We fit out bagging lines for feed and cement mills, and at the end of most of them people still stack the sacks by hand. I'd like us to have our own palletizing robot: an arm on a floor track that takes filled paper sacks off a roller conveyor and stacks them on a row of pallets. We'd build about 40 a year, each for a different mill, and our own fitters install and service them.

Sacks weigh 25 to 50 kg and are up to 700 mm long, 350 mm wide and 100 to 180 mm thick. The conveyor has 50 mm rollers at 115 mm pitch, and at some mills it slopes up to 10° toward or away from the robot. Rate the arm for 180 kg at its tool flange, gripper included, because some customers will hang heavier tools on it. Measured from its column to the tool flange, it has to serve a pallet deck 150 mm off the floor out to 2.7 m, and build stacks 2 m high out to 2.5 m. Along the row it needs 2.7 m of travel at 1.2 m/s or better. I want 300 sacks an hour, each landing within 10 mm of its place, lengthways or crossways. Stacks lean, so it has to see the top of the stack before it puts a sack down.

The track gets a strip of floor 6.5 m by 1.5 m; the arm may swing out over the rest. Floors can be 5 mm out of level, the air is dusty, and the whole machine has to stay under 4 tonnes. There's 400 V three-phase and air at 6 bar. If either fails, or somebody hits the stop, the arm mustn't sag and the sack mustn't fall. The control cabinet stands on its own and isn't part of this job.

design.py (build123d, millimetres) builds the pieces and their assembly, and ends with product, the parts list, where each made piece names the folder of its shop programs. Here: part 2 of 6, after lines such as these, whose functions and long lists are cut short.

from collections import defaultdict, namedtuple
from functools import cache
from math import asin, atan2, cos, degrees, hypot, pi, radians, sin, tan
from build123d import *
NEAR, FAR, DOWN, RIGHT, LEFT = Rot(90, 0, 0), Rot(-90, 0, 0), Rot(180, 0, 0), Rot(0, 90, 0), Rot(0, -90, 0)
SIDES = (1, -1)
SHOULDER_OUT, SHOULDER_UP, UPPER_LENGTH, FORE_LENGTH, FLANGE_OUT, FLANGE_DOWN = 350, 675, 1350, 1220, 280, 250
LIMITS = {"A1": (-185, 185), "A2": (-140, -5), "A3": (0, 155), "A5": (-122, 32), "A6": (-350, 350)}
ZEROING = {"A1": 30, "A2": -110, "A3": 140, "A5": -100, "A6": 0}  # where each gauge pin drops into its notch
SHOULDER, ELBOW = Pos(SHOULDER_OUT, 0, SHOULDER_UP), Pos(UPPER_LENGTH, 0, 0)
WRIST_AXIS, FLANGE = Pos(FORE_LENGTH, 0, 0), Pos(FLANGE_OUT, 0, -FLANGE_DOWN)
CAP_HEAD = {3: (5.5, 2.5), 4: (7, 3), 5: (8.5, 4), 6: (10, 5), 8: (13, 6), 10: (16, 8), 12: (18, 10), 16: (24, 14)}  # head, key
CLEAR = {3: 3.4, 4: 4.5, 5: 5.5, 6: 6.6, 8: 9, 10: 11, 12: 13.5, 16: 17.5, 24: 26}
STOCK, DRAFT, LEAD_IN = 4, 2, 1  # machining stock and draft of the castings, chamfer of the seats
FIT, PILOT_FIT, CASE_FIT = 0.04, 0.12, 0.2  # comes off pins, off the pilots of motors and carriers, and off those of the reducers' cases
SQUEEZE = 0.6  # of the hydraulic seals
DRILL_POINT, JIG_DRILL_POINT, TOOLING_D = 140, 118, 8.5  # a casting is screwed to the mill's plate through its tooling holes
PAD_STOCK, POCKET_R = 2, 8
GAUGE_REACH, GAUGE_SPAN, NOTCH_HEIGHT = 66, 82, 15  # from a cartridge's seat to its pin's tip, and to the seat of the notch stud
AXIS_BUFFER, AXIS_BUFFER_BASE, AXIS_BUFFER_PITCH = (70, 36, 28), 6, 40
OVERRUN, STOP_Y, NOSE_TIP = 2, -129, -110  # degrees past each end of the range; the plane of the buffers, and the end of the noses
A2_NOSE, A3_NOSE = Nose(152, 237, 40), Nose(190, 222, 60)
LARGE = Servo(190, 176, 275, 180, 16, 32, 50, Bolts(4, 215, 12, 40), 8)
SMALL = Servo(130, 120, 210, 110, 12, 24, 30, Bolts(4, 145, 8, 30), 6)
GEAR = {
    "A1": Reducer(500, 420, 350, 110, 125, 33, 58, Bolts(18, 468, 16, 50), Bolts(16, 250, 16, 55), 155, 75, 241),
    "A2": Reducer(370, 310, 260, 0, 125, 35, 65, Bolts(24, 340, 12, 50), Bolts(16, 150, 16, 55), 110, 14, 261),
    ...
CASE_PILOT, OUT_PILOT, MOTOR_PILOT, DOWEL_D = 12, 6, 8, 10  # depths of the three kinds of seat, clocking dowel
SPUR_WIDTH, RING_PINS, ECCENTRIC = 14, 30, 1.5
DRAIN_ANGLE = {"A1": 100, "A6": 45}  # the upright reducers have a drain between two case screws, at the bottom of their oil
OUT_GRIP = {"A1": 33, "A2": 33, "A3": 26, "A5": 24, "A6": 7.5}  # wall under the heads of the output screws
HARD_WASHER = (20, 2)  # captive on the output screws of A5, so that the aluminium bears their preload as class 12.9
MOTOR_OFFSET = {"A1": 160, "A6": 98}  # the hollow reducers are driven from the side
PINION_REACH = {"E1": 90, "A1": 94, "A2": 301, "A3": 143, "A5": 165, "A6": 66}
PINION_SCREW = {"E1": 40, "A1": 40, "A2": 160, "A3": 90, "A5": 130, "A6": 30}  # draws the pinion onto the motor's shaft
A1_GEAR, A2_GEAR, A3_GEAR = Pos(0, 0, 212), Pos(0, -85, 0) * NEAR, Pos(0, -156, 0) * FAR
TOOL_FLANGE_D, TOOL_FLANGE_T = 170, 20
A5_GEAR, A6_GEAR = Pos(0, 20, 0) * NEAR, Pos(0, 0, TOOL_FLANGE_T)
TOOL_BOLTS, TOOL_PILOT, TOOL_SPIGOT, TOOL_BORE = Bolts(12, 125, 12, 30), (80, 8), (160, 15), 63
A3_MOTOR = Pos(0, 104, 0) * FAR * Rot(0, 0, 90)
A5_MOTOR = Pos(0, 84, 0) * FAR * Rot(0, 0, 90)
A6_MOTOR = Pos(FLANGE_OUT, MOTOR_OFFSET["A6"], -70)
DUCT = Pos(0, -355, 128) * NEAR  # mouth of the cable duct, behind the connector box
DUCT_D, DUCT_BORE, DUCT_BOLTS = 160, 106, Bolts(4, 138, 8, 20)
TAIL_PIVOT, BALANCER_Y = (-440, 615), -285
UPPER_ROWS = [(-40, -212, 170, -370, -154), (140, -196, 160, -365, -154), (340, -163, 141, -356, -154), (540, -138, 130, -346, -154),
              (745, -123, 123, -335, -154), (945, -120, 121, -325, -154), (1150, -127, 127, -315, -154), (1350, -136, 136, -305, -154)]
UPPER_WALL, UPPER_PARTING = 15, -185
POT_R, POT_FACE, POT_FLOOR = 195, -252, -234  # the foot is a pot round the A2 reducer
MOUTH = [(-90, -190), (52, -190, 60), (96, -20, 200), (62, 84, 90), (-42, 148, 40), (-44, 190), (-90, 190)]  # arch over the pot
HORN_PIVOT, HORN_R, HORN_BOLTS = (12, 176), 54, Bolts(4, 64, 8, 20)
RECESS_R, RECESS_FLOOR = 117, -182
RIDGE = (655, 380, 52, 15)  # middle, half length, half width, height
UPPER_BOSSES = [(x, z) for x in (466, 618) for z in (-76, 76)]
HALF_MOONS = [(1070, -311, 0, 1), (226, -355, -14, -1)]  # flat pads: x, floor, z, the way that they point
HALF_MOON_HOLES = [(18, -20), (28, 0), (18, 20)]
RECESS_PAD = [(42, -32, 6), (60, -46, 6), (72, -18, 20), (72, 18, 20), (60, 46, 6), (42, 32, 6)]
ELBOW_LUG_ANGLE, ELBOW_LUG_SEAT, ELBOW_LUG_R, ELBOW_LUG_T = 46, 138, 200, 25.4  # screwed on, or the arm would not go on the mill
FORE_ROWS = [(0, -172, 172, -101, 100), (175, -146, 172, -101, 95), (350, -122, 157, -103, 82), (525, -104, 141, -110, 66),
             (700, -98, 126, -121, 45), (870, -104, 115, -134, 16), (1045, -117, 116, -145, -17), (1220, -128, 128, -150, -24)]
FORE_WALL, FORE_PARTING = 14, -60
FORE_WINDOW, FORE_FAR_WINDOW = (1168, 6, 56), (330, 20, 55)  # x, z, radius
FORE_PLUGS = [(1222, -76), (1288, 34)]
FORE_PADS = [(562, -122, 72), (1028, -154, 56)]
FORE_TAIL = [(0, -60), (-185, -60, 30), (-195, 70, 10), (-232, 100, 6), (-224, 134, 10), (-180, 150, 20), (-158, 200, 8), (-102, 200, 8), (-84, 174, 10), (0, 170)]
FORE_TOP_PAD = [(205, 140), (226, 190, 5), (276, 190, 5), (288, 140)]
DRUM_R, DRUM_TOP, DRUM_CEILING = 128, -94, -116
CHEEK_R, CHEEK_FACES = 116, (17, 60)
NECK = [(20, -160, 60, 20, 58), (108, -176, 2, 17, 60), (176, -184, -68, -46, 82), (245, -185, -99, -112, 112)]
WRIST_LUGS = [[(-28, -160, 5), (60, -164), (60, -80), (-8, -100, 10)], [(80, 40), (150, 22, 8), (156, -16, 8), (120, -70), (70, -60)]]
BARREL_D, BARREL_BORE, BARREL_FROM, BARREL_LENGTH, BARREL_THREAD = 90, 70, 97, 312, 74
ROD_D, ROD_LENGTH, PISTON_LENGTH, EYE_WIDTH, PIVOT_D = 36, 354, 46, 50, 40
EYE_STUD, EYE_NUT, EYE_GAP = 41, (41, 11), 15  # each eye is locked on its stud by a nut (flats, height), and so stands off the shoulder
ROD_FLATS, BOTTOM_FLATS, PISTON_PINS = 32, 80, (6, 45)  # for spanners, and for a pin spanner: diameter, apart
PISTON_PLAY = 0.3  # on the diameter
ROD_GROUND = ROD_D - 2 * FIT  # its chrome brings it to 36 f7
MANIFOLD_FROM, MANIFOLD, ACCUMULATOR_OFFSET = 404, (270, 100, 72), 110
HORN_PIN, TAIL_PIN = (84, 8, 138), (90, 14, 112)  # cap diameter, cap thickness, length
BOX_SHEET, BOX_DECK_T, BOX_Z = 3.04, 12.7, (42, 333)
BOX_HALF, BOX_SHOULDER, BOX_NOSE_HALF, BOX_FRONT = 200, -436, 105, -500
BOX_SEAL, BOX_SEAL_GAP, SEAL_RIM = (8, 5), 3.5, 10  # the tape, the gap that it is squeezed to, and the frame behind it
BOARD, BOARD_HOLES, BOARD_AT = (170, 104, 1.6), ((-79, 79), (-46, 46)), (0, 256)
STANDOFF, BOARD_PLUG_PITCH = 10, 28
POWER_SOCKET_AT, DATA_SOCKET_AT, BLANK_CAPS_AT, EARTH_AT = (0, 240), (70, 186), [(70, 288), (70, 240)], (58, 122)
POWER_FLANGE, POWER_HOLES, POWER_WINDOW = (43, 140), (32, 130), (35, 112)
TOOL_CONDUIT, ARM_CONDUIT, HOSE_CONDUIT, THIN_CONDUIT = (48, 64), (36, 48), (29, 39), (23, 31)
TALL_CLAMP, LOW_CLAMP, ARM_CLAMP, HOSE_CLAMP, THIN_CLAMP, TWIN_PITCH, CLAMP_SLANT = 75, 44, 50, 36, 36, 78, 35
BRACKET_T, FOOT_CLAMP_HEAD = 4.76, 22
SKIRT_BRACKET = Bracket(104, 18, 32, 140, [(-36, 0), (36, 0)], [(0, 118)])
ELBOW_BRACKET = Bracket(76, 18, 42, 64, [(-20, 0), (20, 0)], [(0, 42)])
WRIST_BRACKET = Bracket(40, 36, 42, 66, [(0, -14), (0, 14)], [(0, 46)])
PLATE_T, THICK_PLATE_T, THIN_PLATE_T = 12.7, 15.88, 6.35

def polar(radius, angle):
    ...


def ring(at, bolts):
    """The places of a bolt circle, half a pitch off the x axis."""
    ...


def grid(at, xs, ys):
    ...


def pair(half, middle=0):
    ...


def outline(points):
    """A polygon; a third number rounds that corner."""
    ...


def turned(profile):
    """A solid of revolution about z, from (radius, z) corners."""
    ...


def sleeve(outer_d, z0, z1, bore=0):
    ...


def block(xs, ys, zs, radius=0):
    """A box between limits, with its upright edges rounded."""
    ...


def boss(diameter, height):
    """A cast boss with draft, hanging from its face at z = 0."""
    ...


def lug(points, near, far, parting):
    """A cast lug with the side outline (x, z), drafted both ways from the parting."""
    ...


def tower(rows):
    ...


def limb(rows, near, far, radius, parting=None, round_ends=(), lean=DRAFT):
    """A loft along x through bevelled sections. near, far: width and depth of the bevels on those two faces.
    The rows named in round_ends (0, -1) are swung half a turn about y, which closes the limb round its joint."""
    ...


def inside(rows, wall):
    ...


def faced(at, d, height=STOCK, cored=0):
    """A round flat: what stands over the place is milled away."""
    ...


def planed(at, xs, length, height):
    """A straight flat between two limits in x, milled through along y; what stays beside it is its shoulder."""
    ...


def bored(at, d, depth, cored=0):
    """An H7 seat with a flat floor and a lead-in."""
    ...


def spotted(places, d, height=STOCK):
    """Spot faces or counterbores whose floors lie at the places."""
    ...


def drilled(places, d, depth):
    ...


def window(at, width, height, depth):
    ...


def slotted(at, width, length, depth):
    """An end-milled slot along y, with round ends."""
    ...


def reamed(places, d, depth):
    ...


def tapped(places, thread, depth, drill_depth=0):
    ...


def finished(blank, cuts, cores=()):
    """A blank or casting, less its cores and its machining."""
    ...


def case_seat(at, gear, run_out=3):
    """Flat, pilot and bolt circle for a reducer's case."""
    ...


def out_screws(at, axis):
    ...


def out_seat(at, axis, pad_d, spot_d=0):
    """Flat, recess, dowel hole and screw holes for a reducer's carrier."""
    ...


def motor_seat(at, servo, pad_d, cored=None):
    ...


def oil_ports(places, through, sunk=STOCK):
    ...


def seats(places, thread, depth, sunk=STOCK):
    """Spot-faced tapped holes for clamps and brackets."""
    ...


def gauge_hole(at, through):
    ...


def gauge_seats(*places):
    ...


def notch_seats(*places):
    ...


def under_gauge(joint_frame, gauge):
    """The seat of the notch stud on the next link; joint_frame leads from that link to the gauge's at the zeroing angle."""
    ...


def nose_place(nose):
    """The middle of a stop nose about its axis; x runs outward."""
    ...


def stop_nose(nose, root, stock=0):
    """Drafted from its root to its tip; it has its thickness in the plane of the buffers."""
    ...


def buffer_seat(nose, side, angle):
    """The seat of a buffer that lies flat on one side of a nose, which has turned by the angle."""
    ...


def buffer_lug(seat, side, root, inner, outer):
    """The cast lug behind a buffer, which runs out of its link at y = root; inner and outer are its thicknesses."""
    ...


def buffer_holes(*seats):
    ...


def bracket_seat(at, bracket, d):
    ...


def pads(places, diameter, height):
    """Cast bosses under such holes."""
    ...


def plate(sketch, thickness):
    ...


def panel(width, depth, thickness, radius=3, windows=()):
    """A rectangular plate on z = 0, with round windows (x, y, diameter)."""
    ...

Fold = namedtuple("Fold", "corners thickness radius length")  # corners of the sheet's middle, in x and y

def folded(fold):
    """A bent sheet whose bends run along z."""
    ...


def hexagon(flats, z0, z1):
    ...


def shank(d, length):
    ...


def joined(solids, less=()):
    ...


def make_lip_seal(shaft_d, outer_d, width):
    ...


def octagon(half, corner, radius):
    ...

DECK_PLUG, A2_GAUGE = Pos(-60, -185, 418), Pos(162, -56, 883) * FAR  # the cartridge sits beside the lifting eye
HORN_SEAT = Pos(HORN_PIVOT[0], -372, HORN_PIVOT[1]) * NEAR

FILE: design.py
A2_PORTS = [Pos(-120, POT_FACE - 2, z) * NEAR for z in (-50, 50)]
A3_STOP = ELBOW * nose_place(A3_NOSE) * Pos(0, NOSE_TIP - STOP_Y) * FAR  # the tip of the nose
ELBOW_LUGS = [ELBOW * Rot(0, side * ELBOW_LUG_ANGLE, 0) * Pos(0, UPPER_PARTING) * FAR for side in SIDES]
UPPER_PADS = [Pos(x, -358, z) * NEAR for x, z in UPPER_BOSSES]
FOOT_CLAMP, INNER_CLAMP = Pos(50, POT_FACE - 8, -40) * NEAR, Pos(1130, -173, 44) * NEAR
INNER_THREAD = INNER_CLAMP * Pos(0, 0, -19) * DOWN  # reached through the nose
A3_GAUGE = Pos(262, -56, -168) * FAR  # zeroing cartridge, in an ear under the forearm
A2_NOTCH = under_gauge((SHOULDER * Rot(0, ZEROING["A2"], 0)).inverse(), A2_GAUGE)
A3_NOTCH = under_gauge(ELBOW * Rot(0, ZEROING["A3"], 0), A3_GAUGE)


def shoulder_pot():
    rim = -(A2_GEAR.position.Y - GEAR["A2"].flange_to + STOCK)
    return NEAR * turned([(0, rim), (POT_R - 1, rim), (POT_R + 1, -UPPER_PARTING), (POT_R - 6, -POT_FACE, 36), (0, -POT_FACE)])


@cache
def upper_arm_skin():
    x, z = HORN_PIVOT
    middle, half_length, half_width, height = RIDGE
    with BuildPart() as ridge:
        with BuildSketch():
            Ellipse(half_length * 1.8, half_width * 1.8)
            split(bisect_by=Plane.XZ, keep=Keep.BOTTOM)
        revolve(axis=Axis.X)
        split(bisect_by=Plane.XZ.offset(half_width * 1.8 - height - 6))
    with BuildPart() as skin:
        add(limb(UPPER_ROWS, (26, 16), (14, 14), 24, UPPER_PARTING, (-1,), lean=3))
        add(Pos(middle, -340, 0) * Rot(0, 0, 3) * Pos(0, half_width * 1.8 - height, 0) * ridge.part)
        with BuildSketch():  # the hood's front leg runs out into the pot
            add(outline([(-70, -262), (-20, -366, 70), (70, -376), (70, -400), (-70, -400)]))
        extrude(amount=260, dir=(0, 0, -1), mode=Mode.SUBTRACT)
        add(shoulder_pot())
        add(lug([(x - HORN_R, z - 70, 10), (x - HORN_R, z + 108, HORN_R), (x + 96, z - 6, 150), (x + 200, z - 34, 5), (x + 120, z - 70, 10)], -366, UPPER_PARTING + 4, UPPER_PARTING))
        add(HORN_SEAT * Pos(0, 0, STOCK) * boss(92, 20))
        tip, half = A2_NOSE.radius + AXIS_BUFFER[0] / 2 + 4, A2_NOSE.thickness / 2 + 3
        add([stop_nose(A2_NOSE, -160), ELBOW * stop_nose(A3_NOSE, -160, STOCK)])
        add(Rot(0, A2_NOSE.angle, 0) * lug([(170, -50, 4), (tip, -half, 5), (tip, half, 5), (170, 50, 4)], -215, -156, UPPER_PARTING))
        add(ELBOW * A3_GEAR * Pos(0, 0, OUT_PILOT + STOCK) * boss(244, 24))
        add([at * block((100, ELBOW_LUG_SEAT), pair(30), (0, ELBOW_LUG_T)) for at in ELBOW_LUGS])
        add(pads(A2_PORTS, 36, 12) + pads([FOOT_CLAMP], 36, 14) + [at * boss(32, 22) for at in UPPER_PADS] + pads([A2_NOTCH, A3_NOTCH], 22, 22))
        for x, floor, z, way in HALF_MOONS:
            with BuildSketch(Plane.XZ.offset(-floor)):
                with BuildLine():
                    ThreePointArc((x, z - 74), (x + way * 52, z), (x, z + 74))
                    Line((x, z + 74), (x, z - 74))
                make_face()
            extrude(amount=14, dir=(0, -1, 0), taper=-12, mode=Mode.SUBTRACT)
    return skin.part


@cache
def upper_arm_cores():
    x, z = HORN_PIVOT
    with BuildPart() as passage:
        add(limb(inside(UPPER_ROWS[:-1], UPPER_WALL) + [(UPPER_LENGTH - 50, -100, 100, -292, RECESS_FLOOR - 1)], (22, 14), (10, 10), 14, -205, lean=3))
        add(block((-80, x + 110), (-380, -140), (z - 62, z + 80)), mode=Mode.SUBTRACT)  # the horn stays solid
        add(block((-80, 90), (POT_FACE + 10, -140), (-240, 240)), mode=Mode.SUBTRACT)
        add(NEAR * turned([(0, 140), (POT_R + 4, 140), (POT_R - 4, -POT_FACE, 36), (0, -POT_FACE)]), mode=Mode.SUBTRACT)
        with BuildSketch(Plane.XZ.offset(-POT_FACE)):
            add(outline(MOUTH))
        extrude(amount=170, dir=(0, -1, 0))
        add(pads(A2_PORTS, 36, 12) + pads([FOOT_CLAMP], 36, 14) + [INNER_CLAMP * boss(30, 12)], mode=Mode.SUBTRACT)
        with BuildSketch(Plane.XZ.offset(-BALANCER_Y)):  # slot for the rod's eye
            add(outline([(x - 90, z - 66), (x + 62, z - 66, 30), (x + 190, z + 20), (x + 190, z + 110), (x - 90, z + 110)]))
        extrude(amount=26, both=True)
        add(HORN_SEAT * sleeve(PIVOT_D - 2 * STOCK, -HORN_PIN[2], 44))
        floor = PAD_STOCK - RECESS_FLOOR  # spot-faced under each screw
        add(ELBOW * NEAR * sleeve(2 * RECESS_R, 100, floor), mode=Mode.SUBTRACT)
        add(ELBOW * NEAR * turned([(0, floor + 12), (76, floor + 12, 5), (80, floor), (RECESS_R - 5, floor, 4), (RECESS_R, 310), (RECESS_R, 360), (0, 360)]))
        with BuildSketch(Plane(ELBOW * NEAR).offset(floor + 8)):
            add(outline(RECESS_PAD))
        extrude(amount=12, taper=2 * DRAFT, mode=Mode.SUBTRACT)
    radius = GEAR["A2"].pilot_d / 2 - STOCK
    return [passage.part, NEAR * turned([(0, 100), (radius, 100), (radius, -POT_FLOOR, 10), (0, -POT_FLOOR)])]


def lug_screws(radius):
    return [Pos(radius, y, ELBOW_LUG_T / 2) * RIGHT for y in pair(22)]


UPPER_ARM_CUTS = (case_seat(A2_GEAR, GEAR["A2"]) + out_seat(ELBOW * A3_GEAR, "A3", 256) + faced(A3_STOP, 104)
                  + faced(HORN_SEAT, 100) + bored(HORN_SEAT, PIVOT_D, HORN_PIN[2] + 4) + tapped(ring(HORN_SEAT, HORN_BOLTS), 8, 16) + oil_ports(A2_PORTS, 24)
                  + spotted([FOOT_CLAMP], 42, PAD_STOCK) + tapped([FOOT_CLAMP], 10, 17, 21) + spotted([INNER_THREAD], 14, NOSE_TIP - INNER_THREAD.position.Y) + tapped([INNER_THREAD], 10, 22)
                  + notch_seats(A2_NOTCH, A3_NOTCH))
HALF_MOON_CUTS = tapped([Pos(x + way * u, floor, z + v) * NEAR for x, floor, z, way in HALF_MOONS for u, v in HALF_MOON_HOLES], 6, 12)
UPPER_ARM_TOOLING = tapped(UPPER_PADS, 10, 14, 210)
LUG_SEAT_CUTS = tapped([at * screw for at in ELBOW_LUGS for screw in lug_screws(ELBOW_LUG_SEAT)], 8, 20)
ELBOW_LUG_SCREWS = lug_screws(ELBOW_LUG_R - 8.5)
ELBOW_LUG_SPOTS = spotted(ELBOW_LUG_SCREWS, 15, 8.5)
ELBOW_LUG_CUTS = drilled(lug_screws(ELBOW_LUG_R), CLEAR[8], 64) + drilled(grid(Pos(0, 0, ELBOW_LUG_T), [ELBOW_LUG_R - 18], (-35, -9, 9, 35)), 12, 27)


def make_upper_arm():
    return finished(upper_arm_skin(), UPPER_ARM_CUTS + UPPER_ARM_TOOLING + LUG_SEAT_CUTS + HALF_MOON_CUTS, upper_arm_cores())


def elbow_lug_blank():
    half = [(ELBOW_LUG_SEAT, 32), (124, 60), (ELBOW_LUG_R, 50, 16)]
    return plate(outline(half + [(x, -y, *r) for x, y, *r in reversed(half)]), ELBOW_LUG_T)


def make_elbow_lug():
    return finished(elbow_lug_blank(), ELBOW_LUG_CUTS + ELBOW_LUG_SPOTS)


# ======== Forearm

A5_PORTS = [Pos(x, -136, z) * NEAR for x, z in FORE_PLUGS]
A3_PORTS = [Pos(0, 104, side * 118) * FAR for side in SIDES]
A5_GAUGE = Pos(0, 62, 138) * FAR  # zeroing cartridge, in an ear of the wrist
A5_NOTCH = under_gauge(WRIST_AXIS * Rot(0, ZEROING["A5"], 0), A5_GAUGE)
A3_BUFFERS = [buffer_seat(A3_NOSE, side, side * OVERRUN - limit) for side, limit in zip(SIDES, LIMITS["A3"])]  # on the tail, and for the folded arm
TAIL_HOLE = Pos(-128, -56, 172) * FAR
TOOL_CLAMP = Pos(690, -126, -40) * NEAR
ELBOW_PAD = Pos(215, -108, 112) * NEAR
FORE_CLAMPS = [Pos(505, -116, 42) * NEAR, Pos(835, -138, -22) * NEAR, Pos(1074, -156, 8) * NEAR]


@cache
def forearm_skin():
    with BuildPart() as skin:
        add(limb(FORE_ROWS, (34, 26), (22, 20), 12, FORE_PARTING, (0, -1)))
        add(lug(FORE_TAIL, -96, -56, FORE_PARTING))
        add(lug(FORE_TOP_PAD, -88, -48, FORE_PARTING))
        add(A3_GEAR * Pos(0, 0, GEAR["A3"].flange_to - STOCK) * DOWN * boss(326, 44))
        add(A3_MOTOR * Pos(0, 0, STOCK) * boss(276, 16))
        add(WRIST_AXIS * A5_GEAR * Pos(0, 0, GEAR["A5"].flange_to - STOCK) * DOWN * boss(242, 36))
        for x, y, z in FORE_PADS:
            add(Pos(x, y, z) * NEAR * tower([(-20, 44, 44, 6), (2, 38, 38, 5)]))
        add(ELBOW_PAD * tower([(-22, 76, 36, 10), (2, 72, 32, 8)]))
        add([buffer_lug(A3_BUFFERS[0], 1, FORE_PARTING, 60, 26), buffer_lug(A3_BUFFERS[1], -1, -88, 96, 70)])
        x, y, z = A3_GAUGE.position
        add(lug([(x - 30, z + 56), (x - 15, z - 15, 12), (x + 15, z - 15, 12), (x + 30, z + 56)], -84, y + PAD_STOCK, FORE_PARTING))
        add(pads([A5_NOTCH], 22, 10) + [at * boss(28, 18) for at in FORE_CLAMPS + [TOOL_CLAMP]])
    return skin.part


@cache
def forearm_cores():
    with BuildPart() as hollow:
        add(limb(inside(FORE_ROWS, FORE_WALL), (28, 20), (16, 14), 10, FORE_PARTING, (-1,)))
        add([FAR * sleeve(318, -160, 160), block((-10, 72), pair(160), pair(200))], mode=Mode.SUBTRACT)  # wall round the A3 gear room
        wall = [(150, 150), (-58, 150), (-58, 106), (-101, 70), (-120, 24)]  # and round that of A5
        add(WRIST_AXIS * Pos(0, 20) * NEAR * plate(outline(wall + [(x, -z) for x, z in reversed(wall)]), 120), mode=Mode.SUBTRACT)
        add([at * sleeve(44, -60, 20) for at in A5_PORTS] + [ELBOW_PAD * block(pair(34), pair(14), (-28, 0), 8)], mode=Mode.SUBTRACT)
        x, z, radius = FORE_WINDOW
        add(Pos(x, -120, z) * NEAR * sleeve(2 * radius, 0, 90))
        x, z, radius = FORE_FAR_WINDOW
        add(Pos(x, 40, z) * FAR * sleeve(2 * radius, 0, 110))
    elbow_r, neck, wrist_r = GEAR["A3"].pilot_d / 2 - STOCK, LARGE.pilot / 2 - STOCK, GEAR["A5"].pilot_d / 2 - STOCK
    elbow = FAR * turned([(0, -160), (elbow_r, -160), (elbow_r, -68), (elbow_r + 16, -60), (elbow_r + 14, 66, 20), (neck, 66), (neck, 150), (0, 150)])
    wrist = WRIST_AXIS * FAR * turned([(0, -88), (wrist_r, -88, 6), (wrist_r, 40), (0, 40)])
    return [hollow.part, elbow, wrist]


FOREARM_CUTS = (case_seat(A3_GEAR, GEAR["A3"]) + motor_seat(A3_MOTOR, LARGE, 286) + case_seat(WRIST_AXIS * A5_GEAR, GEAR["A5"])
                + oil_ports(A5_PORTS, 52, 16) + tapped(A3_PORTS, 18, 15, 44) + bracket_seat(ELBOW_PAD, ELBOW_BRACKET, 84)
                + seats([Pos(*at) * NEAR for at in FORE_PADS], 10, 14) + gauge_seats(A3_GAUGE) + notch_seats(A5_NOTCH))
FOREARM_JIG_CUTS = gauge_hole(A3_GAUGE, 30) + tapped(buffer_holes(*A3_BUFFERS), 6, 15)
FOREARM_TOOLING = tapped(FORE_CLAMPS + [TOOL_CLAMP], 10, 14, 200) + drilled([TAIL_HOLE], TOOLING_D, 42)


def make_forearm():
    return finished(forearm_skin(), FOREARM_CUTS + FOREARM_JIG_CUTS + FOREARM_TOOLING, forearm_cores())


# ======== Wrist housing

A6_PORT = Pos(FLANGE_OUT, -DRUM_R - 2, -150) * NEAR
A6_SEAL_SEAT = Pos(FLANGE_OUT, 0, DRUM_CEILING + 2) * DOWN
WRIST_BOSS, DRUM_PLUG = Pos(40, 62, -124) * FAR, Pos(FLANGE_OUT + 72, -30, DRUM_TOP)
# The cartridge of A6 hangs in a holder beside the reducer, and looks at the flange's rim
A6_GAUGE_UP, HOLDER_BAR, HOLDER_SCREW_X = 12, 14, 22
A6_GAUGE = FLANGE * Pos(0, TOOL_SPIGOT[0] / 2 + GAUGE_SPAN - NOTCH_HEIGHT, A6_GAUGE_UP) * FAR
HOLDER_DROP = TOOL_FLANGE_T + GEAR["A6"].flange_to - A6_GAUGE_UP
HOLDER, HOLDER_SEAT = A6_GAUGE * Pos(0, 0, -PLATE_T), A6_GAUGE * Pos(0, -HOLDER_DROP, -PLATE_T / 2) * FAR
HOLDER_SCREWS = [Pos(x, HOLDER_BAR - HOLDER_DROP, PLATE_T / 2) * FAR for x in pair(HOLDER_SCREW_X)]
GAUGE_HOLDER_CUTS = tapped([Pos(0, 0, PLATE_T)], 8, 16) + drilled(HOLDER_SCREWS, CLEAR[6], HOLDER_BAR + 1)
A6_VENT, DRUM_CLIP = Pos(FLANGE_OUT - 30, -72, DRUM_TOP), Pos(FLANGE_OUT, 2 - DRUM_R, DRUM_TOP - 15) * NEAR  # the latter is a spare thread for a cable clip
WRIST_PAD = Pos(198, A6_PORT.position.Y, -140) * NEAR
WRIST_GATE = Pos(FLANGE_OUT, 165, -130) * FAR  # where the sprue is milled off


@cache
def wrist_skin():
    rim = (FLANGE * A6_GEAR).position.Z + GEAR["A6"].flange_to - STOCK
    near, far = CHEEK_FACES
    with BuildPart() as skin:
        add(limb(NECK, (12, 10), (12, 10), 10))
        add(Pos(FLANGE_OUT, 0) * turned([(0, rim), (DRUM_R, rim), (DRUM_R - 3, DRUM_TOP, 10), (0, DRUM_TOP)]))
        add(FAR * turned([(0, near), (CHEEK_R, near, 8), (CHEEK_R - 4, far, 16), (0, far)]))
        add(A5_GEAR * Pos(0, 0, OUT_PILOT + STOCK) * boss(170, 12))
        add(A5_MOTOR * Pos(0, 0, STOCK) * boss(172, 34))
        add(A6_MOTOR * tower([(-112, 132, 132, 22), (STOCK, 126, 126, 16)]))
        add([lug(points, 23, 55, 40) for points in WRIST_LUGS])
        add(block(pair(22), (22, A5_GAUGE.position.Y + PAD_STOCK), (90, A5_GAUGE.position.Z + 14), 6))
        add(HOLDER_SEAT * block(pair(34), (-11, 24), (-16, STOCK), 6))
        add(WRIST_PAD * block(pair(15), pair(36), (-56, 2), 8))
        add(pads([A6_PORT], 36, 14) + [WRIST_BOSS * boss(28, 16), WRIST_GATE * Pos(0, 0, STOCK) * boss(76, 12)])
    return skin.part


@cache
def wrist_cores():
    radius, neck = GEAR["A6"].pilot_d / 2 - STOCK, SMALL.pilot / 2 - STOCK
    with BuildPart() as gear_room:
        add(Pos(FLANGE_OUT, 0) * turned([(0, -240), (radius, -240), (radius, DRUM_CEILING, 8), (37, DRUM_CEILING), (37, -90), (33, -84), (33, -20), (0, -20)]))
        add(A6_MOTOR * sleeve(52, -76, 40))
    floor = A5_GEAR.position.Y + OUT_GRIP["A5"] + 2 - A5_MOTOR.position.Y
    well = A5_MOTOR * turned([(0, -120), (22, -120), (22, floor), (58, floor, 3), (58, -10), (neck, -8), (neck, 40), (0, 40)])
    pocket = limb([(128, -164, -92, 22, 200), (172, -170, -104, -12, 200)], (6, 6), (6, 6), 6)  # lightens the neck from the far side
    return [gear_room.part, well, pocket]


WRIST_CUTS = (case_seat(FLANGE * A6_GEAR, GEAR["A6"]) + faced(A6_SEAL_SEAT, 104, 2, 74) + bored(A6_SEAL_SEAT, 85, 8, 74)
              + motor_seat(A6_MOTOR, SMALL, 180, 52) + out_seat(A5_GEAR, "A5", 178, HARD_WASHER[0] + 1) + motor_seat(A5_MOTOR, SMALL, 182)
              + oil_ports([A6_PORT], 40) + tapped([DRUM_CLIP], 6, 12) + bracket_seat(WRIST_PAD, WRIST_BRACKET, 80) + faced(WRIST_GATE, 100)
              + gauge_seats(A5_GAUGE) + faced(HOLDER_SEAT, 84) + tapped(grid(HOLDER_SEAT, pair(HOLDER_SCREW_X), [0]), 6, 19))
WRIST_JIG_CUTS = gauge_hole(A5_GAUGE, 42)
WRIST_TOOLING = tapped([DRUM_PLUG, A6_VENT], 10, 14, 48) + drilled([WRIST_BOSS], TOOLING_D, 48) + drilled([Pos(136, 55, 2) * FAR], TOOLING_D, 36)


def make_wrist_housing():
    return finished(wrist_skin(), WRIST_CUTS + WRIST_JIG_CUTS + WRIST_TOOLING, wrist_cores())


def gauge_holder_blank():
    half = [(32, -HOLDER_DROP), (32, HOLDER_BAR - HOLDER_DROP), (11, HOLDER_BAR - HOLDER_DROP, 3), (11, 8, 6)]
    return plate(outline(half + [(-x, y, *r) for x, y, *r in reversed(half)]), PLATE_T)


def make_gauge_holder():
    return finished(gauge_holder_blank(), GAUGE_HOLDER_CUTS)


# ======== Servo motors: flange face on z = 0

SOCKET_OUT, SOCKET_SIZE = 26, {"M23": 28, "M40": 42}
SHAFT_SEAL = (16, 7)  # over the shaft's diameter, width
SHAFT_SEAL_SEAT = Pos(0, 0, SHAFT_SEAL[1] - MOTOR_PILOT) * DOWN  # in the pilot, its lip toward the gear oil


def socket_kinds(servo):
    return "M40" if servo == LARGE else "M23", "M23"


def motor_sockets(servo, upright):
    """Mouths of the power and the resolver socket: they look toward the flange, or sideways."""
    x = -servo.square / 2 - SOCKET_OUT
    if upright:
        return [Pos(x, y, z * servo.length - 22) * DOWN for y, z in zip(pair(0.15 * servo.square), (0.66, 0.86))]
    return [Pos(x, -22, z * servo.length) * NEAR for z in (0.66, 0.86)]


def motor_bearings(servo):
    return [Pos(0, 0, 4), Pos(0, 0, 0.8 * servo.length)]

def make_motor_housing(servo, upright):
    length, room, race = servo.length, servo.square - 24, servo.shaft + 36
    with BuildPart() as housing:
        add(block(pair(servo.flange / 2), pair(servo.flange / 2), (0, servo.foot), 10))
        with BuildSketch():
            add(octagon(servo.square / 2, 0.22 * servo.square, 8))
        extrude(amount=length)
        chamfer(housing.edges().group_by(Axis.Z)[-1], 5)
        with BuildSketch(Plane.XY.offset(0.8 * length)):  # seam of the end cap
            add(octagon(servo.square / 2 + 1, 0.22 * servo.square, 8))
            add(octagon(servo.square / 2 - 1, 0.22 * servo.square, 8), mode=Mode.SUBTRACT)
        extrude(amount=1.5, mode=Mode.SUBTRACT)
        add([sleeve(34, length, length + 16), shank(servo.pilot - PILOT_FIT, MOTOR_PILOT)])
        for mouth, kind in zip(motor_sockets(servo, upright), socket_kinds(servo)):
            half = SOCKET_SIZE[kind] / 2
            x, y, z = (mouth * Pos(0, 0, -8 - half)).position
            add([block((x - half, 0), pair(half, y), pair(half, z), 5), mouth * sleeve(2 * half - 4, -12, 0)])
        add([sleeve(room, 20, 0.8 * length), sleeve(race, 4, 0.8 * length + 16), sleeve(race + 10, 0.8 * length + 16, length - 6),
             sleeve(servo.shaft + 1, -MOTOR_PILOT, 4), SHAFT_SEAL_SEAT * sleeve(servo.shaft + SHAFT_SEAL[0], 0, SHAFT_SEAL[1]),
             sleeve(servo.pilot + 2, -5.5, -2.5, servo.pilot - 3.2)], mode=Mode.SUBTRACT)
        add([at * sleeve(CLEAR[servo.bolts.thread], 0, servo.foot) for at in ring(Pos(), servo.bolts)], mode=Mode.SUBTRACT)
    return housing.part


def spline(d, z0, z1):
    """Twelve-tooth shaft spline."""
    teeth = [polar(r, 30 * k + a) for k in range(12) for r, a in ((d / 2 - 2, -10), (d / 2, -4), (d / 2, 4), (d / 2 - 2, 10))]
    return Pos(0, 0, z0) * plate(outline(teeth), z1 - z0)


def shaft_end(servo):
    return Pos(0, 0, -MOTOR_PILOT - servo.shaft_length) * DOWN


def rotor_cuts(servo):
    return tapped([shaft_end(servo)], servo.shaft_thread, 2 * servo.shaft_thread + 3)


def pinion_screw_seat(axis, servo):
    return shaft_end(servo) * Pos(0, 0, PINION_SCREW[axis] - 2 * servo.shaft_thread)


def make_motor_rotor(servo):
    return finished(joined([spline(servo.shaft - 1 - FIT, -MOTOR_PILOT - servo.shaft_length, -MOTOR_PILOT), sleeve(servo.shaft, -MOTOR_PILOT, servo.length - 8),
                            sleeve(0.5 * servo.square, 34, 0.58 * servo.length)]), rotor_cuts(servo))


def make_motor_stator(servo):
    outer, inner, end = servo.square / 2 - 12, 0.25 * servo.square + 1, 0.58 * servo.length
    return turned([(inner, 34), (inner + 5, 34), (inner + 5, 22, 2.5), (outer - 6, 22, 2.5), (outer - 6, 34), (outer, 34),
                   (outer, end), (outer - 6, end), (outer - 6, end + 12, 2.5), (inner + 5, end + 12, 2.5), (inner + 5, end), (inner, end)])


def make_motor_brake(servo):
    top, bore = 0.8 * servo.length, servo.shaft + 1
    return joined([sleeve(servo.square - 24, top - 20, top, bore), sleeve(servo.square - 50, top - 25, top - 20, bore), sleeve(servo.square - 34, top - 30, top - 25, bore)])


def make_shaft_seal(servo):
    return make_lip_seal(servo.shaft, servo.shaft + SHAFT_SEAL[0], SHAFT_SEAL[1])


def make_resolver(servo):
    return sleeve(servo.shaft + 46, 0.8 * servo.length + 16, servo.length - 6, servo.shaft + 1)


def make_ball_race(bore, outer_d, width):
    """Two rings and their row of balls."""
    depth, middle = (outer_d - bore) / 2, (outer_d + bore) / 4
    with BuildPart() as race:
        with BuildSketch(Plane.XZ):
            with Locations((middle, width / 2)):
                Circle(0.36 * min(depth, width))
                with GridLocations(0.72 * depth, 1, 2, 1):
                    Rectangle(0.28 * depth, width)
        revolve(axis=Axis.Z)
    return race.part


def make_input_pinion(axis, servo, radius):
    """Splined onto the motor's shaft and drilled for its screw; the teeth are drawn at their pitch circle"""
    mouth, floor, reach, thread = -MOTOR_PILOT - 1, -MOTOR_PILOT - servo.shaft_length, PINION_REACH[axis], servo.shaft_thread
    return joined([sleeve(servo.shaft + 12, floor - 8, mouth), sleeve(2 * radius, -reach, floor)],
                  [spline(servo.shaft - 1, floor, mouth), sleeve(CLEAR[thread], -reach, floor), pinion_screw_seat(axis, servo) * sleeve(CAP_HEAD[thread][0] + 1, 0, reach)])


# ======== Cycloidal reducers

Stack = namedtuple("Stack", "radius race discs_from discs_to crank_r journal")
SEAL_SPAN, RACE_FROM, CABLE_TUBE = (10, 20), 24, {"A1": 190, "A6": 128}
WET_CARRIERS, CARRIER_RING = ("A2", "A5"), 2.8  # oil runs through these to the motor's well, so their pilots have an O-ring


def stack(gear):
    radius, race = gear.out_d / 2, round(0.12 * gear.length)
    return Stack(radius, race, RACE_FROM + race, gear.length - race, (radius + max(gear.bore / 2 + 5, 12)) / 2, round(0.07 * radius))


def thirds(gear, start=0):
    return [Pos(*polar(stack(gear).crank_r, start + 120 * k)) for k in range(3)]


def drain(axis):
    """Its passage opens between the lip seal and the lower main bearing."""
    gear, z = GEAR[axis], (SEAL_SPAN[1] + RACE_FROM) / 2
    return Rot(0, 0, DRAIN_ANGLE[axis]) * Pos((gear.flange_d if gear.flange_from < z else gear.pilot_d) / 2 - 1, 0, z) * RIGHT


def drain_cuts(axis):
    wall = hypot(drain(axis).position.X, drain(axis).position.Y) - stack(GEAR[axis]).radius - 4
    return spotted([drain(axis)], 20, 1) + tapped([drain(axis)], 14, 12, 13) + drilled([drain(axis)], 8, wall + 1)


def make_gear_case(axis):
    gear = GEAR[axis]
    s, front, pilot = stack(gear), min(SEAL_SPAN[0], gear.flange_from), gear.pilot_d / 2 - CASE_FIT / 2
    end = gear.flange_to + CASE_PILOT
    with BuildPart() as case:
        add(turned([(s.radius + 8, front), (pilot, front), (pilot, end - 1), (pilot - 1, end), (pilot - 8, end), (pilot - 8, gear.length), (s.radius + 4, gear.length),
                    (s.radius + 4, s.discs_to), (s.radius + 1, s.discs_to), (s.radius + 1, s.discs_from), (s.radius + 4, s.discs_from), (s.radius + 4, SEAL_SPAN[1]), (s.radius + 8, SEAL_SPAN[1])]))
        add(sleeve(gear.flange_d, gear.flange_from, gear.flange_to, gear.pilot_d - 4))
        add(sleeve(gear.pilot_d + 2, gear.flange_to + 4, gear.flange_to + 7, gear.pilot_d - 3.2), mode=Mode.SUBTRACT)
        with PolarLocations(gear.case_bolts.circle / 2, gear.case_bolts.count, 180 / gear.case_bolts.count):
            Hole(CLEAR[gear.case_bolts.thread] / 2)
        with BuildSketch(Plane.XY.offset(s.discs_from + 1)):
            with PolarLocations(s.radius + 1, RING_PINS, 3):
                Circle(4)
        extrude(amount=s.discs_to - s.discs_from - 2)
    return finished(case.part, drain_cuts(axis) if axis in DRAIN_ANGLE else [])


def carrier_cuts(axis):
    bolts = GEAR[axis].out_bolts
    depth = bolts.length - OUT_GRIP[axis] + 3
    return tapped(ring(DOWN, bolts), bolts.thread, depth, depth + 1)


def make_gear_carrier(axis):
    gear = GEAR[axis]
    s = stack(gear)
    seat_d, way = 2 * (s.radius + 4 - s.race), gear.bore or 2 * gear.sun_r + 4
    with BuildPart() as carrier:
        add([Pos(0, 0, RACE_FROM) * shank(gear.out_d - PILOT_FIT, RACE_FROM), sleeve(seat_d, RACE_FROM, s.discs_from), sleeve(seat_d, s.discs_to, gear.length),
             Pos(gear.dowel_r, 0) * shank(DOWEL_D - FIT, 8), *(at * sleeve(2 * s.journal + 4, s.discs_from, s.discs_to) for at in thirds(gear, 60))])
        if gear.bore:
            add(sleeve(gear.bore + 10, 1, CABLE_TUBE[axis]))
        add([sleeve(way, RACE_FROM * (axis == "A3"), 300), *(at * sleeve(2 * s.journal, s.discs_from - 6, gear.length) for at in thirds(gear))], mode=Mode.SUBTRACT)
        if axis in WET_CARRIERS:
            add(sleeve(gear.out_d + 2, *pair(1.5, CARRIER_RING), gear.out_d - 3.2), mode=Mode.SUBTRACT)
    return finished(carrier.part, carrier_cuts(axis))


def disc_places(gear):
    s = stack(gear)
    return [Pos(ECCENTRIC, 0, s.discs_from), Pos(-ECCENTRIC, 0, (s.discs_from + s.discs_to) / 2)]


def make_lobed_disc(gear):
    """One lobe fewer than the ring has pins; drawn just clear of them"""
    s = stack(gear)
    tip, step = s.radius - 3.3 - ECCENTRIC, 360 / (RING_PINS - 1)
    with BuildSketch() as face:
        with BuildLine():
            for k in range(RING_PINS - 1):
                ThreePointArc(polar(tip - 2 * ECCENTRIC, k * step), polar(tip, (k + 0.5) * step), polar(tip - 2 * ECCENTRIC, (k + 1) * step))
        make_face()
        Circle((gear.bore / 2 or gear.sun_r) + 8, mode=Mode.SUBTRACT)
        with PolarLocations(s.crank_r, 6):
            Circle(s.journal + 4, mode=Mode.SUBTRACT)
    return plate(Pos(0, 0, 0.5) * face.sketch, (s.discs_to - s.discs_from) / 2 - 1)


def make_crankshaft(gear):
    s = stack(gear)
    return joined([sleeve(2 * s.journal, s.discs_from - 6, gear.length + 2), sleeve(2 * (s.crank_r - gear.sun_r) - 1, gear.length + 2, gear.length + 2 + SPUR_WIDTH),
                   *(at * sleeve(2 * s.journal + 8, 0, (s.discs_to - s.discs_from) / 2) for at in disc_places(gear))])


def make_main_bearing(gear):
    s = stack(gear)
    return make_ball_race(2 * (s.radius + 4 - s.race), 2 * s.radius + 8 - FIT, s.race)


def make_gear_cover(gear):
    """Covers the tip of the long pinion; its windows let the oil through."""
    r, top = gear.pilot_d / 2 - 12, gear.length + 2.3 + SPUR_WIDTH
    cap = turned([(0, top), (r - 4, top, 3), (r - 4, gear.length), (r, gear.length), (r, top + 4, 7), (0, top + 4)])
    return joined([cap], [Pos(*polar(r - 30, 60 * k)) * sleeve(40, top, top + 4) for k in range(6)])


def make_centre_gear(axis, servo):
    gear = GEAR[axis]
    foot, bore = gear.length + 2, gear.bore + 10.1
    return joined([sleeve(2 * gear.sun_r, foot - 2, foot + SPUR_WIDTH + 3, bore), sleeve(2 * MOTOR_OFFSET[axis] - servo.shaft - 13, foot + SPUR_WIDTH + 3, foot + 2 * SPUR_WIDTH + 3, bore)])


# ======== Tool flange

TOOL_FLANGE_TOP, TOOL_PIN = TOOL_FLANGE_T + OUT_PILOT, Pos(TOOL_BOLTS.circle / 2, 0)
# Profiles of the side toward the reducer, and of the side toward the tool
TOOL_FLANGE_OUTSIDE = [(TOOL_FLANGE_D / 2 - 1, TOOL_FLANGE_TOP), (TOOL_FLANGE_D / 2, TOOL_FLANGE_TOP - 1), (TOOL_FLANGE_D / 2, TOOL_SPIGOT[1])]
TOOL_FLANGE_INSIDE = [(GEAR["A6"].out_d / 2 + 1, TOOL_FLANGE_TOP), (GEAR["A6"].out_d / 2, TOOL_FLANGE_TOP - 1), (GEAR["A6"].out_d / 2, TOOL_FLANGE_T)]
TOOL_FACE_OUTSIDE = [((TOOL_SPIGOT[0] - FIT) / 2 - 1, 0), ((TOOL_SPIGOT[0] - FIT) / 2, 1), ((TOOL_SPIGOT[0] - FIT) / 2, TOOL_SPIGOT[1])]
TOOL_FACE_INSIDE = [(TOOL_PILOT[0] / 2 + 1, 0), (TOOL_PILOT[0] / 2, 1), (TOOL_PILOT[0] / 2, TOOL_PILOT[1]), (TOOL_BORE / 2, TOOL_PILOT[1]), (TOOL_BORE / 2, TOOL_FLANGE_T)]
TOOL_FLANGE_CUTS = (drilled(ring(A6_GEAR, GEAR["A6"].out_bolts), CLEAR[12], OUT_GRIP["A6"] + 2) + reamed([A6_GEAR * Pos(GEAR["A6"].dowel_r, 0), TOOL_PIN * DOWN], DOWEL_D, 10)
                    + tapped(ring(DOWN, TOOL_BOLTS), 12, 17, 22) + spotted(out_screws(A6_GEAR, "A6"), 19, TOOL_FLANGE_T - OUT_GRIP["A6"]))
A6_NOTCH_CUTS = drilled([Rot(0, 0, -ZEROING["A6"]) * Pos(0, TOOL_SPIGOT[0] / 2, A6_GAUGE_UP) * FAR], 4.5, 1)
RING_LENGTH = 14
RING_UPPER, RING_LOWER = ([((TOOL_PILOT[0] + over) / 2 - inset, side * z) for inset, z in ((1, RING_LENGTH / 2), (0, RING_LENGTH / 2 - 1), (0, 0))] for side, over in ((1, -FIT), (-1, 2 * FIT)))


def make_tool_flange():
    return finished(turned(TOOL_FLANGE_OUTSIDE + TOOL_FACE_OUTSIDE[::-1] + TOOL_FACE_INSIDE + TOOL_FLANGE_INSIDE[::-1]), TOOL_FLANGE_CUTS + A6_NOTCH_CUTS)


def make_centring_ring():
    """Its lower half is pressed into the frame's plate, and the upper one slides into the flange's pilot"""
    return turned([(TOOL_BORE / 2, RING_LENGTH / 2), *RING_UPPER, *RING_LOWER[::-1], (TOOL_BORE / 2, -RING_LENGTH / 2)])


# ======== Counterbalance. Turned profiles run from the free end toward the chuck


def stepped(top, *steps):
    """A profile from z = top downward through rising (diameter, length) steps, each with a chamfer."""
    profile = []
    for d, length in steps:
        profile += [(d / 2 - 1, top), (d / 2, top - 1), (d / 2, top - length)]
        top -= length
    return profile


def flipped(profile):
    return [(r, -z) for r, z in profile]


def two_ended(upper, lower):
    """The solid of two profiles that meet on their largest diameter."""
    return turned([(0, upper[0][1]), *upper[:-1], *lower[-2::-1], (0, lower[0][1])])


BARREL_MOUTH, BARREL_RELIEF = [(BARREL_THREAD / 2 - 1, 0), (BARREL_THREAD / 2 - 1, 25), (BARREL_BORE / 2, 28)], (BARREL_THREAD + 1, 20, 24)
BOTTOM_PLUG, BOTTOM_STUD = stepped(38, (BARREL_BORE - 0.06, 18), (BARREL_THREAD, 20), (BARREL_D, 6)), flipped(stepped(EYE_STUD + 12, (30, EYE_STUD), (BARREL_D, 6)))
BOTTOM_GROOVE, PISTON_GROOVE = (BARREL_BORE - 4.8, 30, 34), (BARREL_BORE - 10, -28, -18)  # root diameter, from, to
BACK_UP_T, PISTON_SEAL_T = 2, 7.8  # the oil presses the seal against a back-up ring, which closes the gap to the bore
GUIDE_GROOVES = [(BARREL_BORE - 5, z - 10, z) for z in (-4, -32)]  # two guide rings keep the piston off the bore
BOTTOM_RELIEFS, ROD_RELIEFS = [(BARREL_THREAD - 3, 0, 4), (27, -16, -12)], [(27, ROD_LENGTH, ROD_LENGTH + 4), (19.6, -3, 0)]
ROD_FRONT, ROD_REAR = stepped(ROD_LENGTH + EYE_STUD, (30, EYE_STUD), (ROD_D, 10)), flipped(stepped(26, (22, 26), (ROD_D, 10)))
PISTON_RING_SEAT = (23, -3, 0)  # for the O-ring in the relief of the rod's thread
RING_LEAD_ANGLE = 20
PISTON_MOUTH = [(PISTON_RING_SEAT[0] / 2 + LEAD_IN * tan(radians(RING_LEAD_ANGLE)), 0), (PISTON_RING_SEAT[0] / 2, -LEAD_IN)]
BREATHER = Pos(BARREL_D / 2, 0, 41) * RIGHT  # vents the room behind the piston
BARREL_CUTS = tapped([BREATHER], 5, 12)
PISTON_PROFILE, PISTON_CUTS = stepped(0, (BARREL_BORE - PISTON_PLAY, PISTON_LENGTH)), tapped([Pos()], 22, PISTON_LENGTH + 24, PISTON_LENGTH + 24)
PISTON_PIN_CUTS = drilled(grid(Pos(0, 0, -PISTON_LENGTH) * DOWN, pair(PISTON_PINS[1] / 2), [0]), PISTON_PINS[0], 8)
ROD_CUTS = [cut for turn in (NEAR, FAR) for cut in slotted(Pos(0, 0, ROD_LENGTH - 18) * turn * Pos(0, 0, ROD_D / 2) * Rot(0, 0, 90), 18, 50, (ROD_D - ROD_FLATS) / 2)]
BOTTOM_CUTS = [cut for side in SIDES for cut in planed(Pos(0, 0, 0.5) * DOWN, (side * BOTTOM_FLATS / 2, side * (BOTTOM_FLATS / 2 + 50)), 50, 12.5)]
PORT_SUNK = 1  # every port seals on a spot face
MANIFOLD_PORTS = [Pos(side * (MANIFOLD[0] / 2 - PORT_SUNK), 0, 22) * turn for side, turn in ((1, RIGHT), (-1, LEFT))]
ACCUMULATOR_PORTS = grid(Pos(0, 0, PORT_SUNK) * DOWN, pair(ACCUMULATOR_OFFSET), [0])
GAUGE_PORT, FILLER_PORT = (Pos(x, PORT_SUNK - MANIFOLD[1] / 2, 22) * NEAR for x in (-70, 48))
ROD_BUSH, ROD_SEAL_FLOOR, WIPER = (46, 30, 46), 56, (44, 62, 68)  # from the oil outward: diameter, from, to
MANIFOLD_CUTS = (bored(DOWN, BARREL_D, 5) + bored(Pos(0, 0, 5) * DOWN, 50, ROD_BUSH[1] - 5) + bored(Pos(0, 0, ROD_BUSH[1]) * DOWN, ROD_BUSH[0], ROD_SEAL_FLOOR - ROD_BUSH[1])
                 + spotted([Pos(0, 0, ROD_SEAL_FLOOR + 7) * DOWN], ROD_D + 0.5, 7) + bored(Pos(0, 0, MANIFOLD[2]), 60, 4) + bored(Pos(0, 0, WIPER[2]), WIPER[0], WIPER[2] - WIPER[1])
                 + spotted(ACCUMULATOR_PORTS, 44, PORT_SUNK) + spotted(MANIFOLD_PORTS + [GAUGE_PORT, FILLER_PORT], 28, PORT_SUNK) + tapped(ACCUMULATOR_PORTS, 22, 14, 19)
                 + drilled(MANIFOLD_PORTS, 12, 111) + tapped(MANIFOLD_PORTS, 18, 15, 18) + tapped([GAUGE_PORT, FILLER_PORT], 12, 14, 45))


def make_balancer_barrel():
    barrel = turned([*BARREL_MOUTH, (BARREL_BORE / 2, BARREL_LENGTH), (BARREL_D / 2, BARREL_LENGTH), (BARREL_D / 2, 0)])
    return finished(barrel, BARREL_CUTS, [sleeve(BARREL_THREAD, 0, BARREL_RELIEF[1]), sleeve(*BARREL_RELIEF)])


def grooved(solid, *grooves):
    return joined([solid], [sleeve(root + 30, z0, z1, root) for root, z0, z1 in grooves])


def make_balancer_bottom():
    return finished(grooved(two_ended(BOTTOM_PLUG, BOTTOM_STUD), BOTTOM_GROOVE, *BOTTOM_RELIEFS), BOTTOM_CUTS)


def make_balancer_rod():
    return finished(grooved(two_ended(ROD_FRONT, ROD_REAR), (ROD_GROUND, 0, ROD_LENGTH), *ROD_RELIEFS), ROD_CUTS)


def one_ended(profile):
    return turned([(0, profile[0][1]), *profile, (0, profile[-1][1])])


def make_balancer_piston():
    return finished(grooved(one_ended(PISTON_PROFILE), PISTON_GROOVE, *GUIDE_GROOVES), PISTON_CUTS + PISTON_PIN_CUTS, [sleeve(*PISTON_RING_SEAT), one_ended(PISTON_MOUTH)])


def make_piston_seal():
    """A U-cup, open toward the rod."""
    root, bore = PISTON_GROOVE[0] / 2, BARREL_BORE / 2
    return turned([(root, 0), (bore - 0.1, 0), (bore + SQUEEZE, PISTON_SEAL_T - 1), (bore - 1, PISTON_SEAL_T), ((root + bore) / 2, PISTON_SEAL_T / 2), (root + 1.2, PISTON_SEAL_T), (root, PISTON_SEAL_T)])


def make_manifold():
    return finished(block(pair(MANIFOLD[0] / 2), pair(MANIFOLD[1] / 2), (0, MANIFOLD[2])), MANIFOLD_CUTS)


def eye_cuts(eye):
    return tapped([Pos(0, 0, eye[1])], 30, 30, 31)


def make_rod_end(eye):
    radius, length = eye
    body = NEAR * turned([(0, -EYE_WIDTH / 2), (radius, -EYE_WIDTH / 2, 10), (radius, EYE_WIDTH / 2, 10), (0, EYE_WIDTH / 2)])
    return finished(joined([body, sleeve(46, 0, length)], [NEAR * sleeve(PIVOT_D, -EYE_WIDTH, EYE_WIDTH)]), eye_cuts(eye))


def pin_profile(pin):
    """Pivot pin with its cap, which seats on z = 0."""
    cap_d, cap, length = pin
    return flipped(stepped(length, (PIVOT_D - FIT, length), (cap_d, cap)))


HORN_PIN_SCREWS = ring(Pos(0, 0, HORN_PIN[1]), HORN_BOLTS)
HORN_PIN_CUTS = drilled(HORN_PIN_SCREWS, CLEAR[8], HORN_PIN[1] + 1)
TAIL_PIN_SCREW, TAIL_PIN_CLAMP = Pos(0, 0, -26), Pos(0, 32, TAIL_PIN[1])
TAIL_PIN_CUTS = spotted([TAIL_PIN_SCREW], 26, 40) + drilled([TAIL_PIN_SCREW], CLEAR[16], 88) + tapped([TAIL_PIN_CLAMP], 10, 18)


def make_horn_pin():
    return finished(one_ended(pin_profile(HORN_PIN)), HORN_PIN_CUTS)


def make_tail_pin():
    return finished(one_ended(pin_profile(TAIL_PIN)), TAIL_PIN_CUTS)


def make_accumulator():
    shell = turned([(0, 16), (44, 18, 20), (62, 62, 70), (62, 128, 70), (40, 174, 24), (14, 178), (14, 200, 3), (0, 200)])
    room = turned([(0, -12), (5, -12), (5, 24), (40, 26, 16), (55, 64, 60), (55, 126, 60), (36, 166, 20), (0, 170)])
    return joined([shank(22, 12), hexagon(36, 0, 20), shell], [room])


def make_gauge():
    return joined([shank(12, 12), hexagon(17, 0, 10), sleeve(68, 10, 36)], [sleeve(60, 33, 36) - Rot(0, 0, 40) * block((-6, 24), pair(1.5), (33, 35))])


def make_filling_valve():
    return joined([shank(12, 12), hexagon(19, 0, 8), sleeve(24, 8, 26)])


def make_breather():
    return joined([shank(5, 6), hexagon(8, 0, 3), sleeve(7, 3, 6)], [sleeve(2, -6, 6)])


def make_bellows():
    folds = [(44 - 7 * (k % 2), 7.5 * k) for k in range(9)]
    return turned([(27, -4), (30, -4), (30, 0), *folds, (ROD_D / 2 + 0.2, 62), (ROD_D / 2 + 0.2, 59), *((r - 4, z) for r, z in folds[-2:0:-1]), (27, 3)])


# ======== Connector box, in the base's coordinates

BOX_BACK, BOX_HEIGHT, BOX_MIDDLE = DUCT.position.Y - BOX_SHEET / 2, BOX_Z[1] - BOX_Z[0], Pos(0, 0, sum(BOX_Z) / 2)
BOX_BODY = Fold([(-BOX_HALF, BOX_SHOULDER + 3), (-BOX_HALF, BOX_BACK), (BOX_HALF, BOX_BACK), (BOX_HALF, BOX_SHOULDER + 3)], BOX_SHEET, 4, BOX_HEIGHT)
BOX_COVER = Fold([(-BOX_HALF, BOX_SHOULDER), (-BOX_NOSE_HALF, BOX_FRONT), (BOX_NOSE_HALF, BOX_FRONT), (BOX_HALF, BOX_SHOULDER)], BOX_SHEET, 4, BOX_HEIGHT)
BOX_FACET = degrees(atan2(BOX_SHOULDER - BOX_FRONT, BOX_HALF - BOX_NOSE_HALF))
BOX_INSIDE, BOX_DECK_ZS = DUCT * Pos(0, 0, BOX_SHEET), (BOX_Z[0], BOX_Z[1] - BOX_DECK_T)
BOARD_SEAT = Pos(BOARD_AT[0], BOX_INSIDE.position.Y, BOARD_AT[1]) * NEAR
DECK_EDGE_HOLES = [Pos(side * BOX_NOSE_HALF, BOX_FRONT, BOX_DECK_T / 2) * Rot(0, 0, side * BOX_FACET) * Pos(side * along, BOX_SHEET / 2) * NEAR for side in SIDES for along in (24, 94)]
BOX_SCREWS = [Pos(0, 0, z) * at * Pos(0, 0, BOX_SHEET) for z in BOX_DECK_ZS for at in DECK_EDGE_HOLES]


def on_cover(x, z):
    return Pos(x, BOX_FRONT - BOX_SHEET / 2, z) * NEAR


def from_middle(cuts):
    return [cut._replace(at=BOX_MIDDLE.inverse() * cut.at) for cut in cuts]


POWER_SOCKET, DATA_SOCKET = on_cover(*POWER_SOCKET_AT), on_cover(*DATA_SOCKET_AT)
ROUND_SOCKETS = [on_cover(*at) for at in [DATA_SOCKET_AT, *BLANK_CAPS_AT]]
EARTH_STUDS, BEHIND_SHEET = [on_cover(*EARTH_AT), BOX_INSIDE * Pos(130, 0)], Pos(0, 0, -BOX_SHEET) * DOWN
POWER_SOCKET_SCREWS, POWER_LEADS = grid(Pos(), *(pair(apart / 2) for apart in POWER_HOLES)), [Pos(0, y, -14) * DOWN for y in (-24, 24)]
BOX_BODY_CUTS = from_middle(drilled(ring(BOX_INSIDE, DUCT_BOLTS), CLEAR[8], 4) + drilled([BOX_INSIDE], DUCT_BORE, 4) + tapped(grid(BOARD_SEAT, *BOARD_HOLES), 3, 5)
                            + tapped(EARTH_STUDS[1:], 8, 6))
BOX_COVER_CUTS = from_middle(drilled(BOX_SCREWS, CLEAR[5], 4) + window(POWER_SOCKET, *POWER_WINDOW, 4) + drilled([POWER_SOCKET * at for at in POWER_SOCKET_SCREWS], CLEAR[4], 4)
                             + drilled(ROUND_SOCKETS, 22.5, 4) + tapped(EARTH_STUDS[:1], 8, 6))
BOX_DECK_CUTS = tapped(DECK_EDGE_HOLES, 5, 11)


def make_box_body():
    return finished(folded(BOX_BODY), BOX_BODY_CUTS)


def make_box_cover():
    return finished(folded(BOX_COVER), BOX_COVER_CUTS)


def behind_cover(gap, thickness, radius, inset=0):
    """A sheet that follows the cover at a distance, and reaches the box's walls and decks but for the inset."""
    off, facet = BOX_SHEET / 2 + gap + thickness / 2, radians(BOX_FACET)
    x, y = BOX_NOSE_HALF - off * tan(facet / 2), BOX_FRONT + off
    run = (BOX_HALF - BOX_SHEET / 2 - thickness / 2 * sin(facet) - x) / cos(facet) - inset
    end_x, end_y = x + run * cos(facet), y + run * sin(facet)
    return Fold([(-end_x, end_y), (-x, y), (x, y), (end_x, end_y)], thickness, radius, BOX_HEIGHT - 2 * (BOX_DECK_T + inset))


def cover_frame(gap, thickness, radius, rim):
    opening = behind_cover(gap, thickness, radius, rim)._replace(thickness=thickness + 2, radius=radius - 1)
    return joined([folded(behind_cover(gap, thickness, radius))], [folded(opening)])


SEAL_FRAME = (BOX_SEAL_GAP, BOX_SHEET, 4)


def make_seal_frame():
    """The lower half; the upper one is the same piece, turned over."""
    with BuildPart() as part:
        add(cover_frame(*SEAL_FRAME, SEAL_RIM))
        split(bisect_by=Plane.XY, keep=Keep.BOTTOM)
    return part.part


def make_box_seal():
    width, thickness = BOX_SEAL
    return cover_frame(BOX_SEAL_GAP - thickness, thickness, SEAL_FRAME[2] + BOX_SHEET, width)


def box_deck_blank():
    skin, slope = BOX_SHEET / 2, tan(radians(BOX_FACET))
    half, nose = BOX_HALF - skin, BOX_NOSE_HALF - skin * tan(radians(BOX_FACET / 2))
    right = [(nose, BOX_FRONT + skin, 6), (half, BOX_FRONT + skin + slope * (half - nose), 3), (half, BOX_BACK - skin, 6)]
    return plate(outline(right + [(-x, y, r) for x, y, r in reversed(right)]), BOX_DECK_T)


def make_box_deck():
    return finished(box_deck_blank(), BOX_DECK_CUTS)


def make_resolver_board():
    return panel(*BOARD, windows=[(x, y, 3.2) for x in BOARD_HOLES[0] for y in BOARD_HOLES[1]])


STANDOFF_CUTS = tapped([Pos(0, 0, STANDOFF)], 3, 6)


def make_standoff():
    return finished(joined([hexagon(5.5, 0, STANDOFF), shank(3, 3)]), STANDOFF_CUTS)


def make_power_socket():
    insert = block(*(pair(size / 2 - 0.5) for size in POWER_WINDOW), (POWER_LEADS[0].position.Z, 0), 2)
    return joined([panel(*POWER_FLANGE, 4, 5), block(pair(18), pair(56), (4, 26), 4), insert], [at * sleeve(CLEAR[4], 0, 4) for at in POWER_SOCKET_SCREWS])


def make_power_plug():
    gland = Pos(0, -60, 54) * NEAR
    levers = [block((side * 21, side * 26), pair(7, y), (8, 40), 2) for side in SIDES for y in pair(40)]
    return joined([block(pair(22), pair(60), (14, 84), 7), *levers, gland * hexagon(40, 0, 12), gland * sleeve(38, 0, 24)], [block(pair(18), pair(56), (4, 26), 4)])


def make_data_socket():
    return joined([shank(22, 12), hexagon(27, 0, 4), sleeve(22, 4, 16)])


def make_data_plug():
    return joined([sleeve(28, 6, 52), Pos(0, 0, 38) * NEAR * sleeve(20, 0, 32)], [sleeve(22, 4, 16)])


def make_blank_cap():
    return joined([shank(22, 8), turned([(0, 0), (17, 0), (17, 5, 3), (0, 5)])])


# ======== Conduit clamps and their brackets

GROMMET_BORE, GROMMET_HOLE = 28, 34
ENTRY_HOLES = [(x, 0, GROMMET_HOLE) for x in pair(25)]


def make_grommet():
    return joined([sleeve(GROMMET_HOLE + 3, -2, THIN_PLATE_T + 2, GROMMET_BORE)], [sleeve(GROMMET_HOLE + 4, 0, THIN_PLATE_T, GROMMET_HOLE)])


def make_entry_plate():
    """One of two halves, which close round the harnesses once their plugs have passed."""
    with BuildPart() as part:
        add(panel(120, 120, THIN_PLATE_T, 10, ENTRY_HOLES + [(at.position.X, at.position.Y, CLEAR[8]) for at in ring(Pos(), DUCT_BOLTS)]))
        split(bisect_by=Plane.XZ)
    return part.part


def clamp_ring(height, slant):
    """The middle of a clamp's ring, which may lean over on top of its stud."""
    return Pos(0, 0, height / 2) * Rot(0, slant, 0) * Pos(0, 0, height / 2) * RIGHT


def make_clamp(bore, height, slant=0):
    """A split ring on an M10 stud; the conduit runs along x."""
    middle = clamp_ring(height, slant)
    return joined([shank(10, 12), hexagon(17, 0, height - bore / 2), middle * sleeve(bore + 12, -11, 11), middle * block(pair(5), pair(bore / 2 + 13), pair(9))], [middle * sleeve(bore, -20, 20)])


def make_foot_clamp():
    """Two rings side by side, the conduits along z: the arm's at +y, the tool's at -y."""
    rings = [(Pos(0, side * TWIN_PITCH / 2), size[1]) for side, size in zip(SIDES, (ARM_CONDUIT, TOOL_CONDUIT))]
    return joined([*(at * sleeve(d + 12, -12, 12) for at, d in rings), block((-FOOT_CLAMP_HEAD, LOW_CLAMP), pair(13, 2), pair(12))],
                  [*(at * sleeve(d, -13, 13) for at, d in rings), Pos(0, 3) * RIGHT * sleeve(CLEAR[10], -60, 60), Pos(0, 3) * RIGHT * sleeve(18, -60, -FOOT_CLAMP_HEAD)])


def bracket_fold(size):
    """An angle whose back lies on x = 0; y is up."""
    return Fold([(BRACKET_T / 2, -size.drop), (BRACKET_T / 2, size.rise - BRACKET_T / 2), (size.reach, size.rise - BRACKET_T / 2)], BRACKET_T, 6, size.width)


def bracket_screws(size):
    return [Pos(BRACKET_T, up, x) * RIGHT for x, up in size.screws]


def bracket_clamps(size):
    return [Pos(out, size.rise, x) * FAR for x, out in size.clamps]


def bracket_cuts(size):
    return drilled(bracket_screws(size), CLEAR[8], 6) + tapped(bracket_clamps(size), 10, 8)


def make_skirt_bracket():
    return finished(folded(bracket_fold(SKIRT_BRACKET)), bracket_cuts(SKIRT_BRACKET))


def make_elbow_bracket():
    return finished(folded(bracket_fold(ELBOW_BRACKET)), bracket_cuts(ELBOW_BRACKET))


def make_wrist_bracket():
    return finished(folded(bracket_fold(WRIST_BRACKET)), bracket_cuts(WRIST_BRACKET))


# ======== Stand and bed. Tubes are drawn along z; NEAR lays them along the track with their y upward

Cover = namedtuple("Cover", "length middles screws")
